**Dual dash camera with a screen**

**Who needs it and why**
- Drivers who want the road and the cabin on record, such as taxi drivers and families. They move the camera between cars and aim it themselves.
- It is a cheap product, so cost weighs heavily. We plan 50,000 a year.

**Aiming**
- Two cameras on one body, each aimed by hand without moving the other.
- Each turns from road to cabin, through at least 240°, and trims sideways by at least 12° each way.
- It stays at any angle set. Turning takes 0.03 to 0.12 N·m.
- It survives a 1.5 N·m twist at the end of travel and a 100 N push on a camera.

**Recording**
- Full HD from both cameras, each with a clear view of at least 90° toward road and cabin.
- Usable cabin pictures in the dark, without light that disturbs the driver.
- Cabin sound, and audible alerts.
- When the ignition cuts the power, it takes up to 10 s to close the file. Parked, it keeps the time for a month.

**Operating**
- Colour picture of at least 45 mm diagonal.
- Five keys that click, at 1.5 to 4 N.

**Size and environment**
- At most 150 mm long, 75 mm high and 50 mm deep, however the cameras point.
- At most 100 g without its mount.
- Works in a cabin at -10 to 60 °C.

**Must fit**
- Our suction mount, above the camera: a T-foot 12.6 x 1.9 x 9.5 mm on a neck 6.6 mm wide, with a sprung barb 3.5 mm wide and 0.5 mm high.
- microSD card, 11 mm wide and 1.0 mm thick.
- USB Type-C lead from a 5 V car adapter. Draw at most 0.6 A, including a plugged-in rear camera.
- The rear camera's 2.5 mm jack plug.

## Design

**What the brief comes down to**

Two cameras need wide, separate movement with live leads inside. The hard loads come from hands: 1.5 N·m against an end stop and 100 N on a camera. Below, x runs along the body's long axis from its middle, y up the screen and z toward the driver.

**Aiming two cameras**

1. **A turning barrel at each end of the body.** Two lenses fixed back to back can't be aimed separately. A ball joint could turn and trim in one, but a ball of 15.2 mm radius on a neck of 6.1 mm radius swings only 90° - asin(6.1/15.2) = 66° each way, even in a half-deep socket. That is 132° against 240°. A barrel on the body's axis turns 270°. The blocked quarter faces up, toward the mount.

2. **A rocking head in each barrel for sideways trim.** The head swings 16° each way on two 4 mm trunnions. Even with one trunnion already in its hole, a one-piece barrel would have to spread by almost 3 mm to let the other in (23.2 mm over the trunnions, 20.4 mm from a hole's end to the opposite wall), so the barrel is split along its axis and screwed together.

3. **Friction instead of clicks.** Detents 15° apart could miss the wanted angle by 7.5°. An O-ring, 10 x 1.5 mm, sits in a groove of each barrel's hollow neck. A saddle in the front shell squeezes it by 13 to 20%, depending on where the neck lies in its 0.1 mm radial play. This presses the neck into two bearings of the back shell, about 13.6 mm apart between centres, and takes up the play. I estimate 7 N. The ring slips first on its groove's root, at 5 mm radius, which gives 7 N x (1.0 x 5 + 0.3 x 6) mm = 0.048 N·m. Friction varies, so I expect 0.04 to 0.08 N·m. Smaller O-rings hold the heads.

4. **Stops that protect the leads.** Without stops, turning would wind up the camera lead in the 6.4 mm neck bore. A lug on the neck's flange lands on a shell rib at about 11 mm radius: 1.5 N·m / 11.1 mm = 135 N. Over 4.1 x 1.7 mm that is 19 MPa. The ribs' roots are worse off. In the back shell, 95 N sideways at 2.6 mm on a 3.4 x 3.1 mm root would give about 45 MPa, roughly ABS's yield, if the flank gave no help. The flank does tie the rib, but this needs a test.

**A thick spine and a thin screen**

5. **A wedge.** The necks, cell and speaker need depth; the screen doesn't. The body is a spine of 16.5 mm radius that tapers to 9 mm at the nose. A slab of full depth would add about 30 cm³ of empty box in the driver's view.

6. **ABS shells, 1.5 mm thick.** The skin round the wedge is roughly 60 x 160 x 1.5 mm = 14 cm³, or 15 g. The same wall in aluminium weighs 39 g, which would take my 80 g estimate past 100 g.

7. **The front shell carries the works; the back shell closes them in.** Display, keys and board go into the front. The 2-inch display has a 40.8 x 30.6 mm picture, 51 mm across. A 5 mm foam pad, squeezed to 3.6 mm by the board, holds it forward.

8. **Sockets out of the heads' way.** A head sweeps about 20.6 mm from the axis. The USB socket sits at y = -28.5, so a plug grip 12.35 mm wide stays 22.3 mm away. Card and jack are on the other flank.

9. **The mount slot is on top of the spine.** It is 13 x 2.2 mm with a 7 mm mouth. The barb drops behind a 45° ramp.

**Night pictures, keys and power**

10. **Four infrared lamps per head.** White lamps would disturb the driver. A bezel 1 mm high stands above the lamp domes, which project 0.8 mm, and shades the lens.

11. **Five keys on one strip.** Each key bends an arm 2 x 1 mm and 8 mm long by 0.35 mm, which takes about 0.4 N. The switch adds 2 N.

12. **A cell, not a capacitor.** At an estimated 50 µA, a month of timekeeping takes 36 mAh. A 5 F capacitor falling by 2 V gives 2.8 mAh. The lithium cell holds 300 mAh and is rated to 85 °C.

13. **An aluminium heat spreader.** It takes the processor's 0.6 W through a thermal pad and leads it toward vents in the back.

**How each piece is made at 50,000 a year**

- **Shells, barrel halves, heads, key strip:** injection-moulded ABS, which repays its tools at this volume. It asks for draft, even walls and cored bosses.
  - Front shell: one slide, for the card and jack openings. The USB slot is open to the joint and needs none.
  - Back shell: straight pull, with vents, screw wells and mount slot along it.
  - Barrel halves: parted along the axis, with a slide for the end disc's recess.
  - Heads: parted through the trunnions, without slides.
- **Window and end discs:** die-cut polycarbonate sheet.
- **Foam pad:** die-cut.
- **Heat spreader:** 0.8 mm 5052 aluminium from a progressive die.
- **Boards:** 1 mm FR-4, machine-placed and reflowed; lamps and microphone soldered by hand.
- **Bought:** processor, display, switches, jack, microphone, speaker, cell, lamps, lenses and holders, thermal pad, O-rings, and 14 thread-forming screws of one size, 1.7 x 6 mm.

**Putting it together from the inside out**

1. Fit holder, lens and lamps to each sensor board; focus, then lock the lens.
2. Screw the board into its head and slip rings on the trunnions.
3. Lay the head in a barrel half, lead its flex through the neck, and close with the other half and two screws. Add the end disc and neck ring.
4. Put display, pad and key strip into the front shell.
5. Plug in the display. Put the board in tipped by 5°, then slide the jack's nose into the flank.
6. Screw the board down through the heat spreader.
7. Lay in both necks and connect the cameras.
8. Fix speaker and cell in the back shell, plug them in, and close with four screws from behind.
9. Stick on the window and test.

**Check against the brief**

Six changes named in this table are still open, and the model doesn't have them: it has the 1.5 mm neck ring with its groove and saddle, the lithium cell, a two-stream processor, stop ribs without a web, neck halves that aren't cemented, and no charger.

| Target | Verdict |
|---|---|
| Turn 240° | Met: 270° |
| Trim 12° | Met: 16° each way |
| 0.03 to 0.12 N·m | Missed at the loose end of tolerance: a soft ring with 0.1 mm less squeeze gives about 0.016 N·m. Nominally 0.04 to 0.08, to be tested. Before release, a thicker ring, with groove and saddle to suit, must make 0.1 mm count for less; its size and hardness have to be worked out for both ends of tolerance. Whether barrels and heads stay as set on a rough road is to be tested too |
| 1.5 N·m at the stops | To be tested, at the rib roots: 45 MPa is about ABS's yield, so a web must first join the back shell's two stop ribs |
| 100 N on a camera | To be tested: 50 N x 2.45 mm / 6.3 mm³ = 19 MPa in each trunnion; the neck sees about 18 MPa at its ring groove, and about 47 MPa, past ABS's yield, if its two halves slip on each other under a push square to their joint. So they must be cemented together along the neck |
| Full HD | To be tested; the processor takes two such streams, so a rear camera has to replace one of them, which misses the target while it is plugged in. Question to the buyer before release: will that do, or is a dearer three-stream processor wanted, which would add to the current and the heat? |
| 90° view, road and cabin | Met: 110° lenses, and the bezel clears them. Pointed straight down, a camera sees the nose |
| Dark cabin, sound, alerts | To be tested |
| Closing the file | To be tested: about 0.4 A for 10 s is 1.1 mAh |
| Clock for a month | To be tested: 36 of 300 mAh |
| Picture 45 mm | Met: 51 mm |
| Keys 1.5 to 4 N | Met by calculation: about 2.4 N |
| 150 x 75 x 50 mm | Met: 135.4 x 67 x 41.2 mm at most |
| 100 g | To be weighed: about 80 g |
| -10 to 60 °C | To be tested: I expect the inside 15 to 20 K above the cabin, so up to 80 °C; cell and display are rated to 85 °C. That leaves 5 K for sun on the black back the cell is glued to, and an overheated cell can burn: measure it before release in a sunlit car, recording with the cabin at 60 °C. If it passes 85 °C, a capacitor must close the file and a coin cell run a clock chip of far lower draw, since 36 mAh a month would soon empty it; both must be rated for the heat measured, and their room checked |
| Mount, card, USB, jack | Met in size: foot has 0.2 mm a side across its width, card 0.3 mm. To be tested: the barb's catch, as its place along the foot isn't given, and the card and USB sockets, which aren't drawn |
| 0.6 A | Missed: 3.5 W / 5 V = 0.70 A with lamps, rear camera, charging and sound together. So the charger's input limit has to be set to 0.6 A, which cuts charging first; whether that frees the 0.5 W too much has to be measured before release |
| Low cost | Not costed: parts, tools and assembly have to be priced for 50,000 a year before release |

Trade-offs I accept:
- The cell charges only between 0 and 55 °C at its own surface, so charging pauses in the hottest use and after a cold start.
- The wall thins to 0.7 mm at the card's finger scoop and at the corner of each trunnion hole.
- Slight sink marks are likely over stop ribs and bosses.
- The vented case isn't sealed against dust.
- The jack lies 3.9 mm behind the card, so a plug grip more than about 7 mm across has to come out before the card.

design.py (build123d, millimetres) builds the pieces and their assembly, and ends with product, the parts list, where each made piece names the folder of its shop programs. Its other words: bodies: what moves as one, the first standing still; joins: how the copies of a body hold; joints: a tree, each at 0 in the pose drawn; holds_by: the pair that keeps a setting, or hand, or load; lifted: off the floor for this move; stops: copies that meet at the end of a range; followers: pushed along until they touch; cables: drawn only; order: each copy with the way it comes from, and how far; show: about six seconds of the product at work; limbs: a latch, tab or flap that bends as part of its piece; yearly: how many are made in a year; spec: the ratings, loads, sizes and flows of such a product; turn: leaves its place by turning.

FILE: design.py
"""Dual dash camera: a wedge with a screen, and two barrels that turn, each with a camera head that swivels."""
from math import cos, degrees, radians, sin, tan

from build123d import *


WALL, DRAFT, FINE_DRAFT, PLAY = 1.5, 1, 0.6, 0.2
SCREW_D, SCREW_L, PILOT_D, CLEAR_D = 1.7, 6, 1.25, 2  # one thread-forming screw throughout
BOSS_D, WELL_D, WELL_BORE, WELL_FLOOR = 3.8, 6, 3.7, 1.2

# Body: x along the spine's axis, y up the screen, z out of it
WIDTH, SPINE_R, NOSE, SLOPE = 60, 16.5, 46, 30
CORNER_R, EDGE_R = 5, 1.3
ROOF = SPINE_R - WALL
STEP_Y = -8  # behind the barrels the joint of the shells steps down to the bottom edge
WINDOW, WINDOW_Y, WINDOW_R, WINDOW_T, RIM = (54.6, 40.2), -22.8, 2.5, 1, 0.9
PICTURE, PICTURE_X, PICTURE_Y = (40.8, 30.6), 1.5, -21  # the display's driver ledge lies to the left
DISPLAY, RIB = (47.8, 34.6, 2.4), 1
PAD, PAD_R, PAD_AT = (22, 16, 5), 2, (4, -25)  # clear of the processor's vias
SEAM_Y, SEAM_W = 6.1, 0.5  # the line along the keys is a groove, so that both shells leave their cores
KEY, KEY_Y, KEY_PITCH, KEY_PROUD, KEY_GAP = (6, 3.4), 8.2, 8.9, 0.5, 0.2
KEY_XS = [k * KEY_PITCH for k in range(-2, 3)]
BOARD_Z, BOARD_T = 8, 1
BOARD_TOP = BOARD_Z + BOARD_T
BOARD_W, BOARD_NECK, BOARD_YS, BOARD_WAIST = 56.4, 44, (-43.2, -13, 10.2), 25.6
BOARD_SHIFT, BOARD_SWING = 1.7, 5  # it goes in tipped and to the right, then slides the jack's nose into the flank
SWITCH, SWITCH_H, SWITCH_TRAVEL, KEY_PLAY = (4.2, 2.8, 1.4), 1.9, 0.25, 0.1
KEY_Z = BOARD_TOP + SWITCH_H + KEY_PLAY
ARM_W, ARM_T, BAR_Y, BAR_W, PEG_D, EAR = 2, 1, -2.5, 2, 1.4, (0.8, 1)
BAR_PEGS = [(s * 12.3, -1.8) for s in (-1, 1)]
BOARD_SCREWS = [(s * KEY_PITCH / 2, 3.4) for s in (-1, 1)]  # they also hold the heat spreader
SPINE_SCREWS = [(s * 22.7, 12.4) for s in (-1, 1)]  # they hold the necks' bearings shut
NOSE_SCREWS = [(s * 22.5, -40.6) for s in (-1, 1)]  # through the board
CASE_SCREWS = [(*p, 0) for p in SPINE_SCREWS] + [(*p, BOARD_Z) for p in NOSE_SCREWS]
SLOT, CARD_Y, CARD_Z = (11.6, 1.5), -27.5, BOARD_TOP + 0.9  # for a microSD card, 11 x 1.0
SCOOP, SCOOP_DEPTH = (5.5, 2.9), 0.9  # lets a fingertip push the card, which latches flush, 0.8 further in
JACK, JACK_D, JACK_X, JACK_Z = (8, 5, 4), 4.4, 0.1 - WIDTH / 2, BOARD_Z - 2  # for a 2.5 mm plug; its mouth is flush with the flank
JACK_NOSE, JACK_TABS, JACK_PEGS = 2, [(-2.5, 3), (0, -3), (3, 3)], (-2.5, 1.5)  # sleeve, ring and tip, from the middle of its body
USB, USB_Y, USB_TAB = (9.4, 3.4), -28.5, 10.6  # round a USB Type-C socket; a plug's grip of 12.35 x 6.5 clears the right head's sweep
MIC_AT, MIC_D, MIC_H, MIC_PITCH = (-5, -35.5), 6, 2.7, 2.2
SPEAKER_AT, SPEAKER_D, SPEAKER_H, SEAT_H = (-16.8, -13), 20, 4, 1  # on the floor of the back shell
CELL_AT, CELL = (9.8, -13.4), (31.5, 20, 6)  # likewise, away from the converters
LIP_Y, CELL_STOP_L, CELL_STOP_PITCH = -10.5, 2, 8  # two ribs on the right lip keep the cell out of the stop lug's sweep
SHOE, SHOE_Y, SHOE_SLOT, SHOE_MOUTH = (17, 6.2, 11), 15.4, (13, 2.2), 7  # for the suction mount's T-foot, 12.6 x 1.9 x 9.5 on a neck of 6.6
CATCH, CATCH_Z = (4, 0.6), -8  # the 45 degree ramp that the foot's sprung barb, 3.5 x 0.5, drops behind
CAMERA_PLUG, DISPLAY_PLUG, SENSOR_PLUG = (18.5, -13), (-21, -12), (-3.5, 0)  # mouths of the ribbon sockets
FOLD_X = -11  # the display's ribbon doubles back here, between its socket and the foam pad
CELL_PLUG, SPEAKER_PLUG, WIRE_PITCH = (23, -16.4), (-23, -16.4), 1  # mouths of the JST SH sockets
RESET_AT, PINHOLE_D, PEG_HOLE = (20.3, -35.9), 1.2, 1
CHIP, CHIP_Y, GAP_PAD_T, GAP_PAD_SQUEEZE = (9, 9, 0.9), CAMERA_PLUG[1], 1, 0.2
SPREADER_W, SPREADER_T, SPREADER_YS, SPREADER_END, JOGGLE = 22, 0.8, (-18, -2.6, 7.4), -10.5, 30
SPREADER_STEP = CHIP[2] + GAP_PAD_T - GAP_PAD_SQUEEZE

# Barrel: x outward from its middle, z the way its head looks
BARREL_R, BARREL_L, BARREL_GAP, BARREL_EDGE = 15.2, 37.4, 0.3, 1.6
BARREL_X = WIDTH / 2 + BARREL_GAP + BARREL_L / 2
DISC_D, DISC_T = 26.6, 0.5
OPENING, OPENING_R, SHUT_OFF = (29.4, 17.4), 4, 3
NECK_R, NECK_BORE, JOURNAL_R, NECK_PLAY = 6.1, 3.2, 4.7, 0.1
JOURNAL_X, JOURNAL_T, KEEPER_Y, KEEPER_W = 15.6, 1.2, 1.2, 4.6  # the inner bearing, and the rib that closes it from the front
FLANGE_R, FLANGE_T, LUG_R, LUG_W = 8.4, 2, 13.2, 11
FLANGE_X = WIDTH / 2 - WALL - PLAY - BARREL_X
NECK_RING, GROOVE_W = (10, 1.5), 1.8  # O-ring: the front shell squeezes it by a sixth, so that it presses the neck into the back shell's bearings
SADDLE_X, SADDLE_T, STOP_Y, STOP_Z, STOP_T, STOP_ANGLE = 25.1, 1.6, 4, 9.2, 3, 45
BARREL_SCREWS, SPIGOT = [(s * 11, -8.6) for s in (-1, 1)], 0.8
PIVOT_Z, TRUNNION_D, TRUNNION_L, SWIVEL, STOP_H = 6.5, 4, 3.1, 16, 8
HEAD_RING, SOCKET_D, SOCKET_L = (4, 1.5), 6.5, 1.6  # O-ring, squeezed by a sixth

# Head: origin on its pivot
HEAD, HEAD_R, HEAD_WALL, FACE_Z, SKIRT = (24.8, 17), 4, 1.3, 10.3, 3
BEZEL_D, BEZEL_H, LENS_D, GLASS_D = 14.6, 1, 11.4, 7.6
LAMPS = [(x, y) for x in (-8.8, 8.8) for y in (-4.8, 4.8)]
LAMP_D, LAMP_H, LAMP_PROUD, LAMP_PITCH = 3, 5.2, 0.8, 2.54
SENSOR_BOARD, SENSOR_Z, HEAD_SCREWS = (21.8, 14), -1, [(-8.4, 0), (8.4, 0)]
HOLDER_W, HOLDER_H, LENS_THREAD = 10.4, 7, 8  # M8 x 0.5 lens mount
HOLDER_PEGS = [(s * 4.6, s * 4.6) for s in (-1, 1)]  # they centre the lens over the sensor

TILT, TOE_OUT = 20, (6, 7)

ABOVE, BELOW = (Align.CENTER, Align.CENTER, Align.MIN), (Align.CENTER, Align.CENTER, Align.MAX)
FLOOR = Rot(-SLOPE, 0, 0) * Pos(0, 0, -ROOF)  # the inside of the flat back, in the body
ALONG_Y = Rot(-90, 0, 0)


def post(d, tip, root, draft=FINE_DRAFT):
    """A drafted boss or core pin on the z axis, d across at its tip."""
    length = abs(root - tip)
    return Solid.make_cone(d / 2, d / 2 + length * tan(radians(draft)), length, Plane((0, 0, tip), z_dir=(0, 0, root - tip)))


def rib(x, y, w, d, tip, root, draft=FINE_DRAFT):
    """A drafted rib along z, w x d at its tip."""
    grow = 2 * abs(root - tip) * tan(radians(draft))
    return Solid.extrude_taper(Face.make_rect(w + grow, d + grow, Plane((x, y, root), (1, 0, 0), (0, 0, tip - root))), (0, 0, tip - root), draft)


def body(inset, side):
    """The wedge, so far under its skin, drafted for the front (side 1) or the back shell (-1)."""
    r, reach = SPINE_R - inset, 20
    out = reach * tan(radians(FINE_DRAFT)) - inset
    with BuildPart() as wedge:
        with BuildSketch(Plane.YZ):
            Circle(r)
            Polygon((0, r), (-r / tan(radians(SLOPE / 2)), r), (-r * sin(radians(SLOPE)), -r * cos(radians(SLOPE))), align=None)
        extrude(amount=WIDTH, both=True)
        with BuildSketch(Plane.XY.offset(-side * reach)):
            RectangleRounded(WIDTH + 2 * out, 2 * (NOSE + out), CORNER_R + out)
        extrude(amount=side * 2 * reach, taper=FINE_DRAFT, mode=Mode.INTERSECT)
        if inset < EDGE_R:
            fillet(wedge.edges().filter_by(Axis.X).sort_by(Axis.Y)[0], EDGE_R - inset)  # runs on round both flanks
    return wedge.part


def behind_joint():
    """All that lies on the back shell's side of the joint."""
    floor = lambda y: (y, (-y * sin(radians(SLOPE)) - ROOF) / cos(radians(SLOPE)))
    with BuildPart() as behind:
        with BuildSketch(Plane.YZ):
            Polygon((80, 0), (STEP_Y, 0), floor(STEP_Y - WALL), floor(-90), (-90, -80), (80, -80), align=None)
        extrude(amount=80, both=True)
    return behind.part


def stop_ribs(side):
    """Two for the left barrel in the front shell, two for the right one in the back shell."""
    with BuildPart() as ribs:
        for y in (-STOP_Y, STOP_Y):
            add(rib(-side * (SADDLE_X + WIDTH / 2) / 2, y, WIDTH / 2 - SADDLE_X, STOP_T, side * STOP_Z, side * SPINE_R))
        with Locations(Rot(-STOP_ANGLE, 0, 0), Rot(STOP_ANGLE, 0, 0)):  # the lug lands flat on their tips
            Box(2 * WIDTH, LUG_W + 0.1, WIDTH, mode=Mode.SUBTRACT)
    return ribs.part


def bearing_bores():
    bores = ((NECK_R, SADDLE_X - SADDLE_T, WIDTH), (JOURNAL_R, JOURNAL_X - JOURNAL_T, 2 * JOURNAL_T))
    return Part([Solid.make_cylinder(r + NECK_PLAY, length, Plane((s * x, 0, 0), z_dir=(s, 0, 0))) for r, x, length in bores for s in (-1, 1)])


def flank_openings():
    """Card slot and jack, on the left."""
    with BuildPart() as openings:
        with BuildSketch(Plane.YZ.offset(-WIDTH / 2)):
            with Locations((CARD_Y, CARD_Z)):
                RectangleRounded(*SLOT, 0.3)
            with Locations((CARD_Y, JACK_Z)):
                Circle(JACK_D / 2)
        extrude(amount=WALL + 0.5)
        with BuildSketch(Plane.YZ.offset(-WIDTH / 2)):  # lead-in for the card
            with Locations((CARD_Y, CARD_Z + 0.2)):
                RectangleRounded(SLOT[0] + 1.6, SLOT[1] + 0.8, 0.6)
        extrude(amount=0.6)
        middle = (SCOOP_DEPTH - SCOOP[1] - WIDTH / 2, CARD_Y, CARD_Z + 0.6)
        with BuildSketch(Plane(middle, (0, 1, 0), (1, 0, 0))):
            Ellipse(*SCOOP)
            split(bisect_by=Plane.XZ)
        revolve(axis=Axis(middle, (0, 1, 0)))
    return openings.part


def usb_slot():
    """In the right flank, open toward the joint: it fits the socket, and lower down passes the board's tab."""
    return rib(WIDTH / 2, USB_Y, 3 * WALL, USB[0], BOARD_Z + PLAY, -BOARD_Z) + rib(WIDTH / 2, USB_Y, 3 * WALL, USB_TAB + 4 * PLAY, BOARD_Z - USB[1], -BOARD_Z)


def make_front_shell():
    with BuildPart() as inside:
        add(stop_ribs(1))
        for s in (-1, 1):  # saddles that press on the neck rings, and keepers over the inner bearings
            add(rib(s * SADDLE_X, (STEP_Y + SPINE_R) / 2, SADDLE_T, SPINE_R - STEP_Y, 0, SPINE_R))
            add(rib(s * JOURNAL_X, KEEPER_Y, JOURNAL_T, KEEPER_W, JOURNAL_R - 1, SPINE_R))
        frame_z, (w, h, _) = KEY_Z + ARM_T, DISPLAY
        with BuildSketch(Plane.XY.offset(frame_z)):  # frame round the display, open at the ribbon
            with Locations((0, PICTURE_Y)):
                Rectangle(w + 2 * (PLAY + RIB), h + 2 * (PLAY + RIB))
                Rectangle(w + 2 * PLAY, h + 2 * PLAY, mode=Mode.SUBTRACT)
            with Locations((-w / 2, DISPLAY_PLUG[1] - 1)):
                Rectangle(4 * RIB, 9, mode=Mode.SUBTRACT)
            with Locations(*BAR_PEGS):  # seats for the key strip's bar
                Circle(PEG_D / 2 + 0.6)
        extrude(amount=SPINE_R - frame_z)
        with Locations(*BAR_PEGS):
            add(post(PEG_D, KEY_Z - 0.6, frame_z))
        with Locations(*BOARD_SCREWS, *NOSE_SCREWS):
            add(post(BOSS_D, BOARD_TOP, SPINE_R))
        with Locations(*SPINE_SCREWS):
            add([post(BOSS_D, 0, SPINE_R), rib(0, BOSS_D / 2, RIB, BOSS_D, 0, SPINE_R)])
        add(body(WALL / 2, 1), mode=Mode.INTERSECT)
    with BuildPart() as shell:
        add(body(0, 1))
        add(body(WALL, 1), mode=Mode.SUBTRACT)
        add(behind_joint(), mode=Mode.SUBTRACT)
        add(inside.part)
        add(bearing_bores(), mode=Mode.SUBTRACT)
        with Locations(*BOARD_SCREWS, *NOSE_SCREWS):
            add(post(PILOT_D, ROOF - 0.1, BOARD_TOP), mode=Mode.SUBTRACT)
        with Locations(*SPINE_SCREWS):
            add(post(PILOT_D, SCREW_L + 1, 0), mode=Mode.SUBTRACT)
        with BuildSketch(Plane.XY.offset(SPINE_R)):  # rim round the window
            with Locations((0, WINDOW_Y)):
                RectangleRounded(WINDOW[0] + 2 * (PLAY + RIM), WINDOW[1] + 2 * (PLAY + RIM), WINDOW_R + PLAY + RIM)
                RectangleRounded(WINDOW[0] + 2 * PLAY, WINDOW[1] + 2 * PLAY, WINDOW_R + PLAY, mode=Mode.SUBTRACT)
        extrude(amount=WINDOW_T)
        chamfer(shell.faces().sort_by(Axis.Z)[-1].outer_wire().edges(), 0.4)
        with BuildSketch(Plane.XY.offset(BOARD_TOP + 1)):
            with Locations((PICTURE_X, PICTURE_Y)):
                Rectangle(PICTURE[0] + 2 * PLAY, PICTURE[1] + 2 * PLAY)
            with Locations(*[(x, KEY_Y) for x in KEY_XS]):
                RectangleRounded(KEY[0] + 2 * KEY_GAP, KEY[1] + 2 * KEY_GAP, 0.4 + KEY_GAP)
        extrude(amount=SPINE_R, mode=Mode.SUBTRACT)
        with Locations((0, SEAM_Y, SPINE_R * cos(SEAM_Y / SPINE_R) - 0.5)):
            Box(WIDTH, SEAM_W, 2, align=ABOVE, mode=Mode.SUBTRACT)
        add([flank_openings(), usb_slot()], mode=Mode.SUBTRACT)
    return shell.part


def back_hollows():
    """The screw wells and the mount's T-slot, which open to the outside of the back shell."""
    with BuildPart() as hollows:
        with Locations(*CASE_SCREWS):
            add(post(WELL_BORE, -WELL_FLOOR, -SPINE_R))
        for y, size in ((SHOE_Y, SHOE_SLOT), (SHOE_Y + SHOE[1] / 2, (SHOE_MOUTH, SHOE[1]))):  # slot and mouth, each with a lead-in
            add([rib(0, y, *size, -WALL, -SPINE_R - 1), rib(0, y, *size, 1 - SHOE[2], -SHOE[2], 40)])
    return hollows.part


def catch_groove():
    """In the floor of the T-slot; it is cored from inside, through the slot's closed end."""
    with BuildPart() as groove:
        for z, grow, depth in ((CATCH_Z - CATCH[1], -0.1, 0), (CATCH_Z, 0, CATCH[1]), (0, 1, CATCH[1] + 0.1)):
            with BuildSketch(Plane.XY.offset(z)), Locations((0, SHOE_Y - SHOE_SLOT[1] / 2 - depth)):
                Rectangle(CATCH[0] + grow, depth + 0.1 + grow / 2, align=(Align.CENTER, Align.MIN))
        loft(ruled=True)
    return groove.part


def make_back_shell():
    with BuildPart() as inside:
        add([stop_ribs(-1), rib(0, SHOE_Y, SHOE[0] - 0.4, SHOE[1], 0, -SHOE[2])])
        for x in (-JOURNAL_X, JOURNAL_X):  # inner bearings of the necks, each with a prop under the outer keys
            add(rib(x, (SPINE_R - JOURNAL_R - WALL) / 2, JOURNAL_T, SPINE_R + JOURNAL_R + WALL, 0, -SPINE_R))
            add(rib(x, KEY_Y, RIB, 3, BOARD_Z - 0.1, 0))
        add(rib(JACK_X + JACK_NOSE + JACK[0] / 2, CARD_Y - 1, JACK[0] - 1, RIB, BOARD_Z - JACK[2] - 0.1, -BOARD_Z))  # cradle behind the jack
        with Locations(*CASE_SCREWS):
            add(post(WELL_D, 0, -SPINE_R))
        with Locations(MIC_AT):  # sound duct
            add(post(MIC_D - 2, BOARD_Z - MIC_H - 0.3, 0))
        add(body(WALL / 2, -1), mode=Mode.INTERSECT)
        with BuildSketch(FLOOR):
            with Locations(SPEAKER_AT):  # the speaker's seat
                Circle(SPEAKER_D / 2)
                Circle(SPEAKER_D / 2 - 1.6, mode=Mode.SUBTRACT)
            with Locations(*[(s * (WIDTH / 2 - WALL - 0.15 - RIB / 2), LIP_Y) for s in (-1, 1)]):  # lips inside the flanks
                Rectangle(RIB, 12)
            with Locations((CELL_AT[0], CELL_AT[1] - (CELL[1] + 1 + RIB) / 2)):  # fence below the cell
                Rectangle(CELL[1], RIB)
            with Locations((CELL_AT[0] + (CELL[0] + CELL_STOP_L) / 2, LIP_Y)), GridLocations(0, CELL_STOP_PITCH, 1, 2):  # stops at its end
                Rectangle(CELL_STOP_L, RIB)
        extrude(amount=SEAT_H / cos(radians(SLOPE)), dir=(0, 0, 1))
    with BuildPart() as tongue:  # closes the slot behind the USB socket
        add(rib((WIDTH - WALL) / 2, USB_Y, WALL - 0.3, USB_TAB + 2 * PLAY, BOARD_Z - USB[1] - 0.1, -BOARD_Z))
        split(bisect_by=Plane(FLOOR).offset(-0.1))
    with BuildPart() as shell:
        add(body(0, -1))
        add(behind_joint(), mode=Mode.INTERSECT)
        add(rib(0, SHOE_Y, *SHOE[:2], -SHOE[2], 0))
        add(body(WALL, -1), mode=Mode.SUBTRACT)
        add([inside.part, tongue.part])
        add([back_hollows(), catch_groove(), bearing_bores()], mode=Mode.SUBTRACT)
        with BuildSketch(Plane.XY.offset(BOARD_Z)):
            with Locations(*SPINE_SCREWS, *NOSE_SCREWS, MIC_AT):
                Circle(CLEAR_D / 2)
            with Locations(RESET_AT):
                Circle(PINHOLE_D / 2)
            with Locations((8, -34)), GridLocations(2.8, 0, 7, 1):  # air comes in under the converters
                SlotOverall(5, 1.4, rotation=90)
        extrude(amount=-BOARD_Z - 2, mode=Mode.SUBTRACT)
        with BuildSketch(Plane.XY):
            with Locations((SPEAKER_AT[0], (FLOOR * Pos(*SPEAKER_AT)).position.Y)):  # grille
                for k in range(-2, 3):
                    with Locations((k * 3, 0)):
                        SlotOverall(12.5 - 1.4 * k * k, 1.6, rotation=90)
            with Locations((0, 2)), GridLocations(2.8, 7, 9, 2):  # and leaves behind the heat spreader
                SlotOverall(5.6, 1.4, rotation=90)
        extrude(amount=-SPINE_R, mode=Mode.SUBTRACT)
    return shell.part


def make_key_strip():
    with BuildPart() as strip:
        with BuildSketch(Plane.XY.offset(KEY_Z)):
            with Locations(*[(x, KEY_Y) for x in KEY_XS]):
                RectangleRounded(*KEY, 0.4)
        extrude(amount=SPINE_R - KEY_Z, taper=0.6)
        Cylinder(SPINE_R + KEY_PROUD, WIDTH, rotation=(0, 90, 0), mode=Mode.INTERSECT)
        with BuildSketch(Plane.XY.offset(KEY_Z)):
            with Locations((0, BAR_Y)):
                Rectangle(4 * KEY_PITCH + ARM_W, BAR_W)
            with Locations(*[(x, (BAR_Y + KEY_Y) / 2) for x in KEY_XS]):
                Rectangle(ARM_W, KEY_Y - BAR_Y)
            with Locations(*[(x, KEY_Y) for x in KEY_XS]):  # ears keep each key under the shell
                Rectangle(KEY[0] + 2 * EAR[0], EAR[1])
            with Locations(*BAR_PEGS):
                Circle(PEG_D / 2 + 0.95)
                Circle(PEG_D / 2 + 0.1, mode=Mode.SUBTRACT)
        extrude(amount=ARM_T)
        with Locations(*[(x, BAR_Y) for x in KEY_XS]):  # feet: the board holds the bar against the shell
            add(post(PEG_D, BOARD_TOP, KEY_Z, DRAFT))
        with Locations(*[(x + s * 1.6, KEY_Y - 0.2) for x in KEY_XS for s in (-1, 1)]):  # cored out
            add(post(1.2, KEY_Z + 2.4, KEY_Z), mode=Mode.SUBTRACT)
    return strip.part


def barrel_inside(inset=WALL / 2):
    """The hollow of the +y half, so far under its skin, with the neck's bore and the opening for the head."""
    with BuildPart() as inside:
        Cylinder(BARREL_R - inset, BARREL_L, rotation=(0, 90, 0))
        add(ALONG_Y * rib(-DISC_T / 2, 0, BARREL_L - DISC_T - 2 * inset - 0.2, 3 * BARREL_R, BARREL_R, 0), mode=Mode.INTERSECT)
        add(Solid.make_cylinder(NECK_BORE, WIDTH, Plane.YZ.offset(-WIDTH)))
        with BuildSketch(Plane.XY.offset(PIVOT_Z)) as opening:
            Trapezoid(OPENING[0], OPENING[1] / 2, 90 - SHUT_OFF, align=(Align.CENTER, Align.MIN))
            fillet(opening.vertices().group_by(Axis.Y)[-1], OPENING_R)
        extrude(amount=WIDTH)
    return inside.part

def barrel_half():
    """What both halves have, on the +y side."""
    end, side = BARREL_L / 2, OPENING[1] / 2
    flange, groove = FLANGE_X, SADDLE_X - BARREL_X
    with BuildPart() as inside:
        with Locations((0, 0, PIVOT_Z)):  # socket for the head's trunnion
            add(ALONG_Y * post(SOCKET_D + 2, side, BARREL_R))
            add(ALONG_Y * post(SOCKET_D, side + 0.4, side - 0.1, 30), mode=Mode.SUBTRACT)  # lead-in for the ring
        for s in (-1, 1):  # ribs that end the head's swing
            add(Pos(0, 0, PIVOT_Z) * Rot(0, s * SWIVEL, 0) * ALONG_Y * rib(s * 7.5, SKIRT + STOP_H / 2, RIB, STOP_H, side - WALL, BARREL_R))
        add(ALONG_Y * rib(0, SKIRT + 0.3 - PIVOT_Z + STOP_H / 2, RIB, STOP_H, side - WALL, BARREL_R))  # a knock on the head lands here
        Cylinder(BARREL_R - WALL / 2, BARREL_L, rotation=(0, 90, 0), mode=Mode.INTERSECT)
    with BuildPart() as half:
        Cylinder(BARREL_R, BARREL_L, rotation=(0, 90, 0))
        fillet(half.faces().sort_by(Axis.X)[-1].edges(), BARREL_EDGE)
        add(ALONG_Y * rib(end, 0, 2 * BARREL_L - 0.3, 3 * BARREL_R, BARREL_R, 0), mode=Mode.INTERSECT)
        with BuildSketch(Plane.YZ.offset(end)):
            Circle(DISC_D / 2 + 0.15)
        extrude(amount=-DISC_T, mode=Mode.SUBTRACT)
        with BuildSketch():  # neck: inner journal, a ramp up to the ring's groove, the flange, outer journal and thrust shoulder
            a, b, c, root = groove - GROOVE_W / 2, groove + GROOVE_W / 2, flange - FLANGE_T, NECK_RING[0] / 2
            tip, shoulder = JOURNAL_X - JOURNAL_T - BARREL_X, -end - PLAY
            Polygon((tip, 0), (tip, NECK_BORE), (tip + 0.2, JOURNAL_R), (a - 2.4, JOURNAL_R), (a - 1, NECK_R), (a - 0.1, NECK_R), (a, root), (b, root), (b + 0.1, NECK_R),
                    (c - 0.1, NECK_R), (c, FLANGE_R), (flange - 0.1, FLANGE_R), (flange, NECK_R), (shoulder, NECK_R), (shoulder + 0.1, FLANGE_R), (1 - end, FLANGE_R), (1 - end, 0), align=None)
        revolve(axis=Axis.X)
        split(bisect_by=Plane.ZX)
        add(barrel_inside(WALL), mode=Mode.SUBTRACT)
        add(inside.part)
        with Locations((0, 0, PIVOT_Z)):
            add(ALONG_Y * post(SOCKET_D, side + SOCKET_L, side - 1), mode=Mode.SUBTRACT)
            add(ALONG_Y * post(TRUNNION_D + PLAY, HEAD[1] / 2 + TRUNNION_L + 0.1, side), mode=Mode.SUBTRACT)
    return half.part


def barrel_bosses(d, tip):
    with BuildPart() as bosses:
        for x, z in BARREL_SCREWS:
            add(Pos(x, 0, z) * ALONG_Y * post(d, tip, BARREL_R))
            add(ALONG_Y * rib(x, BARREL_R / 2 - z / 2, WALL, BARREL_R + z, 0, BARREL_R))
        Cylinder(BARREL_R - WALL / 2, BARREL_L, rotation=(0, 90, 0), mode=Mode.INTERSECT)
    return bosses.part


def barrel_wells():
    with BuildPart() as wells:
        with Locations(*[(x, 0, z) for x, z in BARREL_SCREWS]):
            add(ALONG_Y * post(WELL_BORE, -SPIGOT - WELL_FLOOR, -BARREL_R))
    return wells.part


def make_barrel_base():
    with BuildPart() as base:
        add([barrel_half(), barrel_bosses(BOSS_D, -SPIGOT)])
        add(ALONG_Y * rib(FLANGE_X - FLANGE_T / 2 - 0.05, 0, FLANGE_T - 0.3, LUG_W, LUG_R, NECK_R - 1))  # stop lug
        with Locations(*[(x, 0, z) for x, z in BARREL_SCREWS]):
            add(ALONG_Y * post(PILOT_D - 0.1, 10.2, -SPIGOT), mode=Mode.SUBTRACT)  # cored down to the wall
    return base.part


def make_barrel_cover():
    with BuildPart() as cover:
        add([barrel_half(), barrel_bosses(WELL_D, 0)])
        mirror(about=Plane.XZ, mode=Mode.REPLACE)
        add(barrel_wells(), mode=Mode.SUBTRACT)
        with Locations(*[(x, 0, z) for x, z in BARREL_SCREWS]):
            Cylinder(BOSS_D / 2 + 0.1, 2 * SPIGOT, rotation=(90, 0, 0), mode=Mode.SUBTRACT)
            Cylinder(CLEAR_D / 2, SCREW_L, rotation=(90, 0, 0), mode=Mode.SUBTRACT)
    return cover.part


def head_room(inset):
    """The hollow of the head, so far under its skin."""
    less = inset - SKIRT * tan(radians(DRAFT))
    with BuildPart() as room:
        with BuildSketch(Plane.XY.offset(-SKIRT)):
            RectangleRounded(HEAD[0] - 2 * less, HEAD[1] - 2 * less, HEAD_R - less)
        extrude(amount=SKIRT + FACE_Z - inset, taper=DRAFT)
    return room.part


def make_head():
    with BuildPart() as head:
        for depth in (FACE_Z, -SKIRT):  # drafted both ways from the trunnions
            with BuildSketch():
                RectangleRounded(*HEAD, HEAD_R)
            extrude(amount=depth, taper=DRAFT)
        fillet(head.faces().sort_by(Axis.Z)[-1].edges(), 0.5)
        with BuildSketch() as trunnions:  # rounded at the root
            Rectangle(TRUNNION_D / 2, HEAD[1] + 2 * TRUNNION_L, align=(Align.MIN, Align.CENTER))
            Rectangle(TRUNNION_D / 2 + 0.7, HEAD[1] - 0.2, align=(Align.MIN, Align.CENTER))
            fillet(trunnions.vertices().group_by(Axis.X)[1].sort_by(Axis.Y)[1:3], 0.5)
            chamfer(trunnions.vertices().group_by(Axis.X)[1], 0.2)
        revolve(axis=Axis.Y)
        add(head_room(HEAD_WALL), mode=Mode.SUBTRACT)
        add(post(BEZEL_D - 0.4, FACE_Z + BEZEL_H, FACE_Z, 11))
        for x, y in HEAD_SCREWS:
            add(Pos(x, y) * post(BOSS_D - 0.4, SENSOR_Z, FACE_Z - HEAD_WALL))
            add(rib(x * 1.23, y, 2.4, RIB, SENSOR_Z, FACE_Z - HEAD_WALL))
            add(Pos(x, y) * post(PILOT_D, FACE_Z - HEAD_WALL - 1, SENSOR_Z), mode=Mode.SUBTRACT)
        with Locations((0, 0, FACE_Z + BEZEL_H)):
            CounterSinkHole(LENS_D / 2 + 0.15, LENS_D / 2 + 0.8, BEZEL_H + HEAD_WALL, 70)
        with Locations(*[(x, y, FACE_Z) for x, y in LAMPS]):
            CounterSinkHole(LAMP_D / 2 + 0.1, LAMP_D / 2 + 0.35, HEAD_WALL, 90)
        for x, y, d in [(0, 0, LENS_D)] + [(*p, LAMP_D) for p in LAMPS]:  # lead-ins from behind
            add(Pos(x, y) * post(d, FACE_Z - HEAD_WALL + 0.5, FACE_Z - HEAD_WALL, 40), mode=Mode.SUBTRACT)
    return head.part


def make_window():
    with BuildPart() as window:
        with BuildSketch():
            RectangleRounded(*WINDOW, WINDOW_R)
        extrude(amount=WINDOW_T)
    return window.part


def make_end_disc():
    with BuildPart() as disc:
        Cylinder(DISC_D / 2, DISC_T, align=ABOVE)
    return disc.part


def make_display_pad():
    with BuildPart() as pad:
        with BuildSketch():
            RectangleRounded(*PAD[:2], PAD_R)
        extrude(amount=PAD[2])
    return pad.part


def spreader_corners():
    """The middle of the sheet, as (y, z): over the processor, up to the board for the screws, then back toward the vents."""
    (start, knee, end), z = SPREADER_YS, BOARD_Z - SPREADER_T / 2
    return [(start, z - SPREADER_STEP), (knee, z - SPREADER_STEP), (knee + SPREADER_STEP / tan(radians(JOGGLE)), z), (end, z), (end, SPREADER_END)]


def make_heat_spreader():
    with BuildPart() as spreader:
        with BuildSketch(Plane.YZ):
            with BuildLine():
                FilletPolyline(*spreader_corners(), radius=1.5 * SPREADER_T)
            trace(line_width=SPREADER_T)
        extrude(amount=SPREADER_W / 2, both=True)
        with Locations(*[(*p, BOARD_Z) for p in BOARD_SCREWS]):
            Hole(CLEAR_D / 2, SPREADER_T)
    return spreader.part


MIC_PINS = [(MIC_AT[0] + s * MIC_PITCH / 2, MIC_AT[1]) for s in (-1, 1)]
LAMP_PLACES = [Pos(x, y) * Rot(0, 0, -45 if x * y > 0 else 45) for x, y in LAMPS]  # the leads lie across the corners


def make_main_board():
    low, waist, high = BOARD_YS
    with BuildPart() as board:
        with BuildSketch() as outline:
            for x, width, top in ((-BOARD_SHIFT / 2, BOARD_W - BOARD_SHIFT, waist), (0, BOARD_NECK, high)):
                with Locations((x, (low + top) / 2)):
                    Rectangle(width, top - low)
            with Locations((0, USB_Y)):  # tab for the USB socket
                Rectangle(BOARD_W, USB_TAB)
            with Locations((0, KEEPER_Y)):  # a notch on each side passes the keeper
                Rectangle(BOARD_W, KEEPER_W + 1.2, mode=Mode.SUBTRACT)
                Rectangle(BOARD_WAIST, KEEPER_W + 1.2)
            fillet(outline.vertices().filter_by_position(Axis.Y, low + 1, high), 0.6)
            fillet(outline.vertices().group_by(Axis.Y)[0], 3)
            with Locations(*BOARD_SCREWS, *NOSE_SCREWS):
                Circle(CLEAR_D / 2, mode=Mode.SUBTRACT)
            with Locations(*MIC_PINS):
                Circle(0.4, mode=Mode.SUBTRACT)
            with Locations(*[(JACK_X + JACK_NOSE + JACK[0] / 2 + x, CARD_Y) for x in JACK_PEGS]):
                Circle(PEG_HOLE / 2, mode=Mode.SUBTRACT)
        extrude(amount=BOARD_T)
    return board.part


def make_sensor_board():
    with BuildPart() as board:
        with BuildSketch():
            RectangleRounded(*SENSOR_BOARD, 2.6)
            with Locations(*HEAD_SCREWS):
                Circle(CLEAR_D / 2, mode=Mode.SUBTRACT)
            with Locations(*LAMP_PLACES), GridLocations(LAMP_PITCH, 0, 2, 1):
                Circle(0.45, mode=Mode.SUBTRACT)
            with Locations(*HOLDER_PEGS):
                Circle(PEG_HOLE / 2, mode=Mode.SUBTRACT)
        extrude(amount=BOARD_T)
    return board.part


def make_lamp():  # stands on its leads, with z = 0 on the board
    top = FACE_Z + LAMP_PROUD - SENSOR_Z
    with BuildPart() as lamp:
        with Locations((0, 0, top - LAMP_H)):
            Cylinder(LAMP_D / 2, LAMP_H - LAMP_D / 2, align=ABOVE)
            Cylinder(1.9, 1, align=ABOVE)
            with GridLocations(LAMP_PITCH, 0, 2, 1):
                Box(0.5, 0.5, top - LAMP_H + BOARD_T + 0.8, align=BELOW)
        with Locations((0, 0, top - LAMP_D / 2)):
            Sphere(LAMP_D / 2)
    return lamp.part


def make_lens_holder():
    with BuildPart() as holder:
        Box(HOLDER_W, HOLDER_W, 3, align=ABOVE)
        Cylinder(HOLDER_W / 2 - 0.2, HOLDER_H, align=ABOVE)
        with BuildSketch():
            RectangleRounded(HOLDER_W - 1.6, HOLDER_W - 1.6, 1)
        extrude(amount=2, mode=Mode.SUBTRACT)
        with Locations(*HOLDER_PEGS):
            Cylinder(PEG_HOLE / 2 - 0.05, BOARD_T - 0.2, align=BELOW)
        Cylinder(LENS_THREAD / 2, HOLDER_H, align=ABOVE, mode=Mode.SUBTRACT)
    return holder.part


def make_lens_tube():  # z = 0 at the head's face
    with BuildPart() as tube:
        Cylinder(LENS_D / 2, 3, align=BELOW)
        Cylinder(LENS_THREAD / 2, 8, align=BELOW)
        for step in (1, 2, 3):  # anti-glare steps down to the glass
            Cylinder(GLASS_D / 2 + 0.45 * (3 - step), 0.3 * step, align=BELOW, mode=Mode.SUBTRACT)
        Cylinder(2, 8, align=BELOW, mode=Mode.SUBTRACT)
    return tube.part


def make_lens_glass():
    with BuildPart() as glass:
        with BuildSketch(Plane.XZ):
            with BuildLine():
                Polyline((0, 0.7), (0, -0.9), (GLASS_D / 2, -0.9), (GLASS_D / 2, -0.6))
                TangentArc((0, 0.7), (GLASS_D / 2, -0.6), tangent=(1, 0))
            make_face()
        revolve()
    return glass.part


def make_display():
    with BuildPart() as display:
        Box(*DISPLAY, align=BELOW)
    return display.part


def make_processor():
    with BuildPart() as chip:
        Box(*CHIP, align=BELOW)
    return chip.part


def make_gap_pad():
    with BuildPart() as pad:
        Box(*CHIP[:2], GAP_PAD_T, align=BELOW)
    return pad.part


def make_switch():
    with BuildPart() as switch:
        Box(*SWITCH, align=ABOVE)
        with Locations((0, 0, SWITCH[2])):
            Cylinder(0.95, 0.4 + SWITCH_TRAVEL, align=BELOW, mode=Mode.SUBTRACT)
    return switch.part


def make_switch_plunger():
    with BuildPart() as plunger:
        with Locations((0, 0, SWITCH_H)):
            Cylinder(0.9, SWITCH_H - SWITCH[2] + 0.4, align=BELOW)
    return plunger.part


def make_jack():  # z = 0 at its mouth
    with BuildPart() as jack:
        Cylinder(2, JACK_NOSE, align=BELOW)
        with Locations((0, 0, -JACK_NOSE - JACK[0] / 2)):
            Box(JACK[2], JACK[1], JACK[0])
            with Locations(*[(JACK[2] / 2 - 0.1, y, -x) for x, y in JACK_TABS]):
                Box(0.2, 1.2, 1)
            with Locations(*[(JACK[2] / 2, 0, -x) for x in JACK_PEGS]):
                Cylinder(PEG_HOLE / 2 - 0.05, 2 * (BOARD_T - 0.2), rotation=(0, 90, 0))
        Cylinder(1.3, JACK_NOSE + JACK[0], align=BELOW, mode=Mode.SUBTRACT)
    return jack.part


def make_microphone():
    with BuildPart() as mic:
        Cylinder(MIC_D / 2, MIC_H, align=ABOVE)
        with GridLocations(MIC_PITCH, 0, 2, 1):
            Cylinder(0.2, BOARD_T + 1, align=BELOW)
    return mic.part


def make_speaker():  # z = 0 at the rim, the magnet above
    with BuildPart() as speaker:
        Cylinder(SPEAKER_D / 2, 1, align=ABOVE)
        Cylinder(7.6, 2.5, align=ABOVE)
        Cylinder(5, SPEAKER_H, align=ABOVE)
        Cone(8.4, 3.6, 1.2, align=ABOVE, mode=Mode.SUBTRACT)
    return speaker.part


def make_cell():
    with BuildPart() as cell:
        Box(*CELL, align=ABOVE)
        fillet(cell.edges().filter_by(Axis.X), 1.8)
    return cell.part


def make_ring(bore, cord):
    with BuildPart() as ring:
        Torus((bore + cord) / 2, cord / 2)
    return ring.part


def make_screw():
    with BuildPart() as screw:
        with BuildSketch(Plane.XZ):
            Polygon((0, -SCREW_L), (0.15, -SCREW_L), (SCREW_D / 2, 1.36 - SCREW_L), (SCREW_D / 2, 0), (1.6, 0), (1.6, 0.8), (1.1, 1.4), (0, 1.4), align=None)
        revolve()
        for turn in (0, 90):  # cross recess
            with Locations(Pos(0, 0, 1.4) * Rot(0, 0, turn)):
                Box(1.7, 0.4, 0.8, align=BELOW, mode=Mode.SUBTRACT)
    return screw.part


BODY = Pos(0, 0, SPINE_R) * Rot(SLOPE, 0, 0)
BARRELS = [Pos(s * BARREL_X, 0, SPINE_R) * Rot(TILT, 0, 0) * Rot(0, 0, 90 - s * 90) for s in (-1, 1)]
HEADS = [barrel * Pos(0, 0, PIVOT_Z) * Rot(0, toe, 0) for barrel, toe in zip(BARRELS, TOE_OUT)]
FLIP = Rot(180, 0, 0)

if __name__ == "__main__":
    base, cover, head, disc, screw = make_barrel_base(), make_barrel_cover(), make_head(), make_end_disc(), make_screw()
    sensor_board, lamp, holder, tube, glass = make_sensor_board(), make_lamp(), make_lens_holder(), make_lens_tube(), make_lens_glass()
    neck_ring, head_ring, switch, plunger = make_ring(*NECK_RING), make_ring(*HEAD_RING), make_switch(), make_switch_plunger()
    assembly = Compound(children=[
        BODY * make_front_shell(),  # Front shell-1
        BODY * make_back_shell(),  # Back shell-1
        BODY * Pos(0, WINDOW_Y, SPINE_R) * make_window(),  # Window-1
        BODY * Pos(0, PICTURE_Y, ROOF) * make_display(),  # Display-1
        BODY * Pos(*PAD_AT, (BOARD_TOP + ROOF - DISPLAY[2] - PAD[2]) / 2) * make_display_pad(),  # Display pad-1
        BODY * make_key_strip(),  # Key strip-1
        BODY * Pos(0, 0, BOARD_Z) * make_main_board(),  # Main board-1
        BODY * Pos(0, CHIP_Y, BOARD_Z) * make_processor(),  # Processor-1
        BODY * Pos(0, CHIP_Y, BOARD_Z - CHIP[2] + GAP_PAD_SQUEEZE / 2) * make_gap_pad(),  # Thermal pad-1
        BODY * make_heat_spreader(),  # Heat spreader-1
        *[BODY * Pos(x, KEY_Y, BOARD_TOP) * switch for x in KEY_XS],  # Switch
        *[BODY * Pos(x, KEY_Y, BOARD_TOP) * plunger for x in KEY_XS],  # Switch plunger
        BODY * Pos(JACK_X, CARD_Y, JACK_Z) * Rot(0, -90, 0) * make_jack(),  # Jack-1
        BODY * Pos(*MIC_AT, BOARD_Z) * FLIP * make_microphone(),  # Microphone-1
        BODY * FLOOR * Pos(*SPEAKER_AT, SEAT_H) * make_speaker(),  # Speaker-1
        BODY * FLOOR * Pos(*CELL_AT) * make_cell(),  # Cell-1
        *[BODY * Pos(*p, BOARD_Z - SPREADER_T) * FLIP * screw for p in BOARD_SCREWS],  # Board screw
        *[BODY * Pos(x, y, z - WELL_FLOOR) * FLIP * screw for x, y, z in CASE_SCREWS],  # Case screw
        *[b * base for b in BARRELS],  # Barrel base
        *[b * cover for b in BARRELS],  # Barrel cover
        *[b * Pos(x, -SPIGOT - WELL_FLOOR, z) * Rot(90, 0, 0) * screw for b in BARRELS for x, z in BARREL_SCREWS],  # Barrel screw
        *[b * Pos(BARREL_L / 2 - DISC_T, 0, 0) * Rot(0, 90, 0) * disc for b in BARRELS],  # End disc
        *[b * Pos(SADDLE_X - BARREL_X, 0, 0) * Rot(0, 90, 0) * neck_ring for b in BARRELS],  # Neck ring
        *[h * head for h in HEADS],  # Head
        *[h * Pos(0, s * (OPENING[1] + SOCKET_L) / 2, 0) * ALONG_Y * head_ring for h in HEADS for s in (-1, 1)],  # Head ring
        *[h * Pos(0, 0, SENSOR_Z - BOARD_T) * sensor_board for h in HEADS],  # Sensor board
        *[h * Pos(0, 0, SENSOR_Z) * place * lamp for h in HEADS for place in LAMP_PLACES],  # Lamp
        *[h * Pos(0, 0, SENSOR_Z) * holder for h in HEADS],  # Lens holder
        *[h * Pos(0, 0, FACE_Z) * tube for h in HEADS],  # Lens tube
        *[h * Pos(0, 0, FACE_Z) * glass for h in HEADS],  # Lens glass
        *[h * Pos(*p, SENSOR_Z - BOARD_T) * FLIP * screw for h in HEADS for p in HEAD_SCREWS],  # Head screw
    ])


def at(frame, *point):
    return list((frame * Pos(*point)).position)


def way(frame, *vector):
    return list((frame * Pos(*vector)).position - frame.position)


def made(folder, material, finish="black plastic"):
    return {"folder": folder, "material": material, "finish": finish}


def bought(name, material, finish, grams, **more):
    return {"bought": name, "material": material, "finish": finish, "grams": grams, **more}


def copies(name, n, each):
    """The copies that belong to barrel n."""
    return [f"{name}-{(n - 1) * each + k + 1}" for k in range(each)]


def barrel_steps(n, barrel, head):
    put = lambda names, frame, *vector: {"put": names, "from": way(frame, *vector), "travel": 30}
    camera = [{"put": [f"Sensor board-{n}"]}, put([f"Lens holder-{n}"], head, 0, 0, 1), put([f"Lens tube-{n}", f"Lens glass-{n}"], head, 0, 0, 1), put(copies("Lamp", n, 4), head, 0, 0, 1)]
    rings = [put([ring], head, 0, s, 0) for ring, s in zip(copies("Head ring", n, 2), (-1, 1))]
    return [
        {"group": f"camera {n}", "steps": camera},
        {"group": f"head {n}", "steps": [{"put": [f"Head-{n}"]}, put([f"@camera {n}"], head, 0, 0, -1), put(copies("Head screw", n, 2), head, 0, 0, -1), *rings]},
        {"group": f"barrel {n}", "steps": [
            {"put": [f"Barrel base-{n}"]}, put([f"@head {n}"], barrel, 0, -1, 0), put([f"Barrel cover-{n}"], barrel, 0, -1, 0),
            put(copies("Barrel screw", n, 2), barrel, 0, -1, 0), put([f"End disc-{n}"], barrel, 1, 0, 0), put([f"Neck ring-{n}"], barrel, -1, 0, 0)]}]


def camera_lead(name, s, barrel, head, aside):
    """From the sensor board, in a slack loop, through the neck to the main board."""
    x, y = CAMERA_PLUG
    return {"d": 1.1, "finish": "black rubber", "through": [
        [f"{name} head", at(head, SENSOR_PLUG[0], s * aside, SENSOR_Z - BOARD_T - 1), way(head, -1, 0, -0.2)],
        [f"{name} barrel", at(barrel, -9, s * aside, -2), way(barrel, -1, 0, -0.4)], [f"{name} barrel", at(barrel, -BARREL_L / 2, s * aside, 0), way(barrel, -1, 0, 0)],
        ["body", at(BODY, s * (JOURNAL_X - JOURNAL_T), aside, 0), [-s, 0, 0]], ["body", at(BODY, s * (10.5 - aside), -4, 1), way(BODY, 0, -1, 0.3)],
        ["body", at(BODY, s * 16, -8.5 - aside, 4), [s, 0, 0]], ["body", at(BODY, s * (21 + aside / 2), y + 2, BOARD_Z - 2.5), way(BODY, 0, -1, 0.6)],
        ["body", at(BODY, s * x, y + aside, BOARD_Z - 1), [-s, 0, 0]]]}

def wire(start, plug, k, colour):
    """From the floor to way k of its plug on the main board; its loop lets the back shell lie open."""
    x, y = plug
    return {"d": 0.8, "finish": f"{colour} plastic", "through": [
        ["body", at(BODY * FLOOR, *start), [0, 0, 1]], ["body", at(BODY, x / 2, -18 + k, 2.5), [-x, 0, 0]], ["body", at(BODY, x / 4 + k, -14, 1), way(BODY, 0, 1, 0)],
        ["body", at(BODY, 0.7 * x, -10 + k, 0.5), [x, 0, 0]], ["body", at(BODY, x + k * WIRE_PITCH, y + 3, BOARD_Z - 3), way(BODY, 0, -1, 1)],
        ["body", at(BODY, x + k * WIRE_PITCH, y, BOARD_Z - 1.5), way(BODY, 0, -1, 0)]]}


def display_ribbon():
    """Along the display's back, then back over its socket; the fold lets the board stand open while it is plugged in."""
    (x, y), edge, back, over, mouth = DISPLAY_PLUG, -DISPLAY[0] / 2, ROOF - DISPLAY[2] - 0.4, BOARD_TOP + 2.5, BOARD_TOP + 1
    run = (edge, back + 2, -1), (edge, back, 1), (FOLD_X, back, 1), (FOLD_X, mouth, -1), (FOLD_X - 4, over, -1), (x - 2, over, -1), (x - 2, mouth, 1), (x, mouth, 1)
    return {"d": 0.8, "finish": "orange plastic", "through": [["body", at(BODY, u, y, z), [s, 0, 0]] for u, z, s in run]}


OUT, IN = way(BODY, 0, 0, 1), way(BODY, 0, 0, -1)
SIDES = list(zip((1, 2), ("left", "right"), (-1, 1), BARRELS, HEADS, TOE_OUT))
KEYS = list(enumerate(KEY_XS, 1))
ARM_ROOT = BAR_Y + BAR_W / 2 + 0.2
KEY_SWING = round(degrees((KEY_PLAY + SWITCH_TRAVEL) / (KEY_Y - ARM_ROOT)), 1)
TURN = [a - (90 + TILT - SLOPE) for a in (STOP_ANGLE, 360 - STOP_ANGLE)]
SCREW = {"bought": f"TAPPING {SCREW_D}x{SCREW_L}", "finish": "blackened steel"}
TACT, LENS = "tactile switch 4.2 x 2.8 x 1.9, surface mount, 2 N", "wide-angle lens M8 x 0.5, f 1.8 mm, 110 degrees on a 1/5 inch sensor, dual-band filter"

product = {
    "name": "dual dash camera for a car",
    "yearly": 50000,
    "pieces": {
        "Front shell": made("front_shell", "ABS"), "Back shell": made("back_shell", "ABS"), "Key strip": made("key_strip", "ABS"),
        "Barrel base": made("barrel_base", "ABS"), "Barrel cover": made("barrel_cover", "ABS"), "Head": made("head", "ABS"),
        "Window": made("window", "PC", "#202224 clear"), "End disc": made("end_disc", "PC"), "Display pad": made("display_pad", "foam", "black foam"),
        "Main board": made("main_board", "FR4", "green"), "Sensor board": made("sensor_board", "FR4", "black"),
        "Heat spreader": made("heat_spreader", "aluminium 5052-H32", "aluminium"),
        "Processor": bought("dual-channel 1080p recorder SoC, QFN-64, 0.6 W", "epoxy", "black plastic", 0.2),
        "Thermal pad": bought("thermal gap pad 9 x 9 x 1, 3 W/mK", "silicone", "grey rubber", 0.2),
        "Display": bought("TFT display 2.0 inch, 320 x 240, SPI, 3.3 V, for use from -30 to 85 C, with backlight and ribbon", "glass", "#5a5e61 plastic", 7),
        "Switch": bought(TACT, "pa6", "stainless steel", 0.05), "Switch plunger": bought(TACT, "pom", "black plastic", 0.01),
        "Jack": bought("jack socket 2.5 mm, 3-pole, surface mount, with two pegs", "pa6", "black plastic", 0.3, inside="nickel"),
        "Microphone": bought("electret microphone, 6 mm can on two pins, -42 dB", "aluminium", "aluminium", 0.25),
        "Speaker": bought("film-cone speaker 20 mm, 8 ohm 0.5 W, leads with a JST SH plug", "zinc steel", "zinc steel", 2.5),
        "Cell": bought("lithium polymer pouch cell 602030 for use to 85 C, 3.7 V, 300 mAh, with protection board and 10k thermistor, three leads with a JST SH plug",
                       "foil pouch, lithium polymer", "silver foil", 8),
        "Lamp": bought("infrared LED 3 mm, 850 nm, 1.5 V 20 mA, 0.03 W", "epoxy", "clear", 0.12),
        "Lens holder": bought("lens holder M8 x 0.5, 10.4 x 10.4 x 7, with two pegs", "PC", "black plastic", 0.3,
                              threads=[{"male": False, "d": LENS_THREAD, "pitch": 0.5, "from": [0, 0, 2], "to": [0, 0, HOLDER_H]}]),
        "Lens tube": bought(LENS, "PC", "black plastic", 0.9, threads=[{"male": True, "d": LENS_THREAD, "pitch": 0.5, "from": [0, 0, -3], "to": [0, 0, -8]}]),
        "Lens glass": bought(LENS, "glass", "#30343a clear", 0.15),
        "Neck ring": {"bought": "ORING 10x1.5", "material": "silicone"}, "Head ring": {"bought": "ORING 4x1.5", "material": "silicone"},
        "Board screw": SCREW, "Case screw": SCREW, "Barrel screw": SCREW, "Head screw": SCREW},
    "bodies": {
        "body": ["Front shell-1"],
        **{f"{name} barrel": [f"{p}-{n}" for p in ("Barrel base", "Barrel cover", "End disc", "Neck ring")] + copies("Barrel screw", n, 2) for n, name, *_ in SIDES},
        **{f"{name} head": [f"{p}-{n}" for p in ("Head", "Sensor board", "Lens holder", "Lens tube", "Lens glass")]
           + copies("Lamp", n, 4) + copies("Head ring", n, 2) + copies("Head screw", n, 2) for n, name, *_ in SIDES},
        **{f"plunger {k}": [f"Switch plunger-{k}"] for k, _ in KEYS}},
    "joins": [
        ["Window-1", "Front shell-1", "glue"], ["Display pad-1", "Display-1", "glue"], ["Thermal pad-1", "Heat spreader-1", "glue"],
        ["Speaker-1", "Back shell-1", "glue"], ["Cell-1", "Back shell-1", "glue"],
        *[[part, "Main board-1", "solder"] for part in ("Processor-1", "Jack-1", "Microphone-1", *copies("Switch", 1, 5))],
        *[[f"End disc-{n}", f"{half}-{n}", "glue"] for n in (1, 2) for half in ("Barrel base", "Barrel cover")],
        *[[f"Lens holder-{n}", f"{other}-{n}", "glue"] for n in (1, 2) for other in ("Sensor board", "Lens tube")],  # the tube is locked after focusing
        *[[lamp, f"Sensor board-{n}", "solder"] for n in (1, 2) for lamp in copies("Lamp", n, 4)]],
    "joints": [
        *[{"name": f"{name} turn", "type": "hinge", "on": "body", "moves": f"{name} barrel", "at": at(BODY, s * SADDLE_X, 0, 0), "axis": [1, 0, 0],
           "range": TURN, "holds_by": [f"Neck ring-{n}", "Front shell-1"], "lifted": True} for n, name, s, *_ in SIDES],
        *[{"name": f"{name} swivel", "type": "hinge", "on": f"{name} barrel", "moves": f"{name} head", "at": at(head, 0, 0, 0), "axis": way(head, 0, 1, 0),
           "range": [-SWIVEL - toe, SWIVEL - toe], "holds_by": [f"Head ring-{2 * n}", f"Barrel base-{n}"]} for n, name, _, _, head, toe in SIDES],
        *[{"name": f"switch {k}", "type": "slide", "on": "body", "moves": f"plunger {k}", "at": at(BODY, x, KEY_Y, KEY_Z), "axis": IN, "range": [0, SWITCH_TRAVEL]} for k, x in KEYS]],
    "limbs": [{"name": f"key {k}", "of": "Key strip-1", "box": [[x - KEY_PITCH / 2, ARM_ROOT, BOARD_TOP], [x + KEY_PITCH / 2, SPINE_R, SPINE_R]],
               "at": at(BODY, x, ARM_ROOT, KEY_Z + ARM_T / 2), "axis": [-1, 0, 0], "range": [0, KEY_SWING]} for k, x in KEYS],
    "followers": [{"joint": f"switch {k}", "between": [f"Switch plunger-{k}", f"key {k}"], "toward": -1} for k, _ in KEYS],
    "stops": [
        *[{"joint": f"{name} turn", "at": end, "between": [f"Barrel base-{n}", shell]}
          for (n, name, *_), shell in zip(SIDES, ("Front shell-1", "Back shell-1")) for end in TURN],
        *[{"joint": f"{name} swivel", "at": end - toe, "between": [f"Head-{n}", f"Barrel base-{n}"]} for n, name, *_, toe in SIDES for end in (-SWIVEL, SWIVEL)]],
    "cables": [
        *[camera_lead(name, s, barrel, head, aside) for _, name, s, barrel, head, _ in SIDES for aside in (-0.6, 0.6)],
        *[wire((CELL_AT[0] + CELL[0] / 2 - 1, CELL_AT[1] + 1.5 * k, CELL[2]), CELL_PLUG, k, colour) for k, colour in ((-1, "red"), (0, "black"), (1, "yellow"))],
        *[wire((SPEAKER_AT[0] - 6.2, SPEAKER_AT[1] + 2 * k, SEAT_H + 2.5), SPEAKER_PLUG, k, colour) for k, colour in ((-0.5, "red"), (0.5, "black"))],
        display_ribbon()],
    "order": [
        *[step for n, _, _, barrel, head, _ in SIDES for step in barrel_steps(n, barrel, head)],
        {"group": "board", "steps": [
            {"put": ["Main board-1"]}, *[{"put": [f"Switch-{k}", f"Switch plunger-{k}"], "from": OUT, "travel": 10} for k, _ in KEYS],
            {"put": ["Processor-1", "Jack-1", "Microphone-1"], "from": IN, "travel": 10}]},
        {"group": "spreader", "steps": [{"put": ["Heat spreader-1"]}, {"put": ["Thermal pad-1"], "from": OUT, "travel": 10}]},
        {"group": "back", "steps": [{"put": ["Back shell-1"]}, {"put": ["Speaker-1", "Cell-1"], "from": OUT, "travel": 30}]},
        {"put": ["Front shell-1"]},
        *[{"put": [name], "from": IN, "travel": 45} for name in ("Display-1", "Display pad-1", "Key strip-1")],
        {"put": ["@board"], "turn": {"at": at(BODY, (WALL - WIDTH) / 2, 0, JACK_Z), "axis": way(BODY, 0, 1, 0), "angle": BOARD_SWING},
         "path": [[BOARD_SHIFT, 0, 0], way(BODY, 0, 0, -45)]},
        *[{"put": names, "from": IN, "travel": 45} for names in (
            ["@spreader"], copies("Board screw", 1, 2), ["@barrel 1"], ["@barrel 2"], ["@back"], copies("Case screw", 1, 4))],
        {"put": ["Window-1"], "from": OUT, "travel": 10}],
    "show": [
        {"move": {"key 3": KEY_SWING}, "seconds": 0.4}, {"move": {"key 3": 0}, "seconds": 0.3}, {"light": True, "seconds": 0.6},
        {"move": {"left turn": 80, "right turn": -30}, "seconds": 1.5}, {"move": {"left swivel": -20, "right swivel": -20}, "seconds": 0.9},
        {"move": {"left swivel": 8, "right swivel": 8}, "seconds": 0.9}, {"move": {"left turn": 0, "right turn": 0, "left swivel": 0, "right swivel": 0}, "seconds": 1.4}],
    "spec": {"volts": 5, "watts": 3.5, "run_hours": 0.1, "use": "vehicle", "celsius": [-10, 60],
             "loads": [{"joint": f"{name} turn", "newton_metres": 1.5} for _, name, *_ in SIDES]},
}
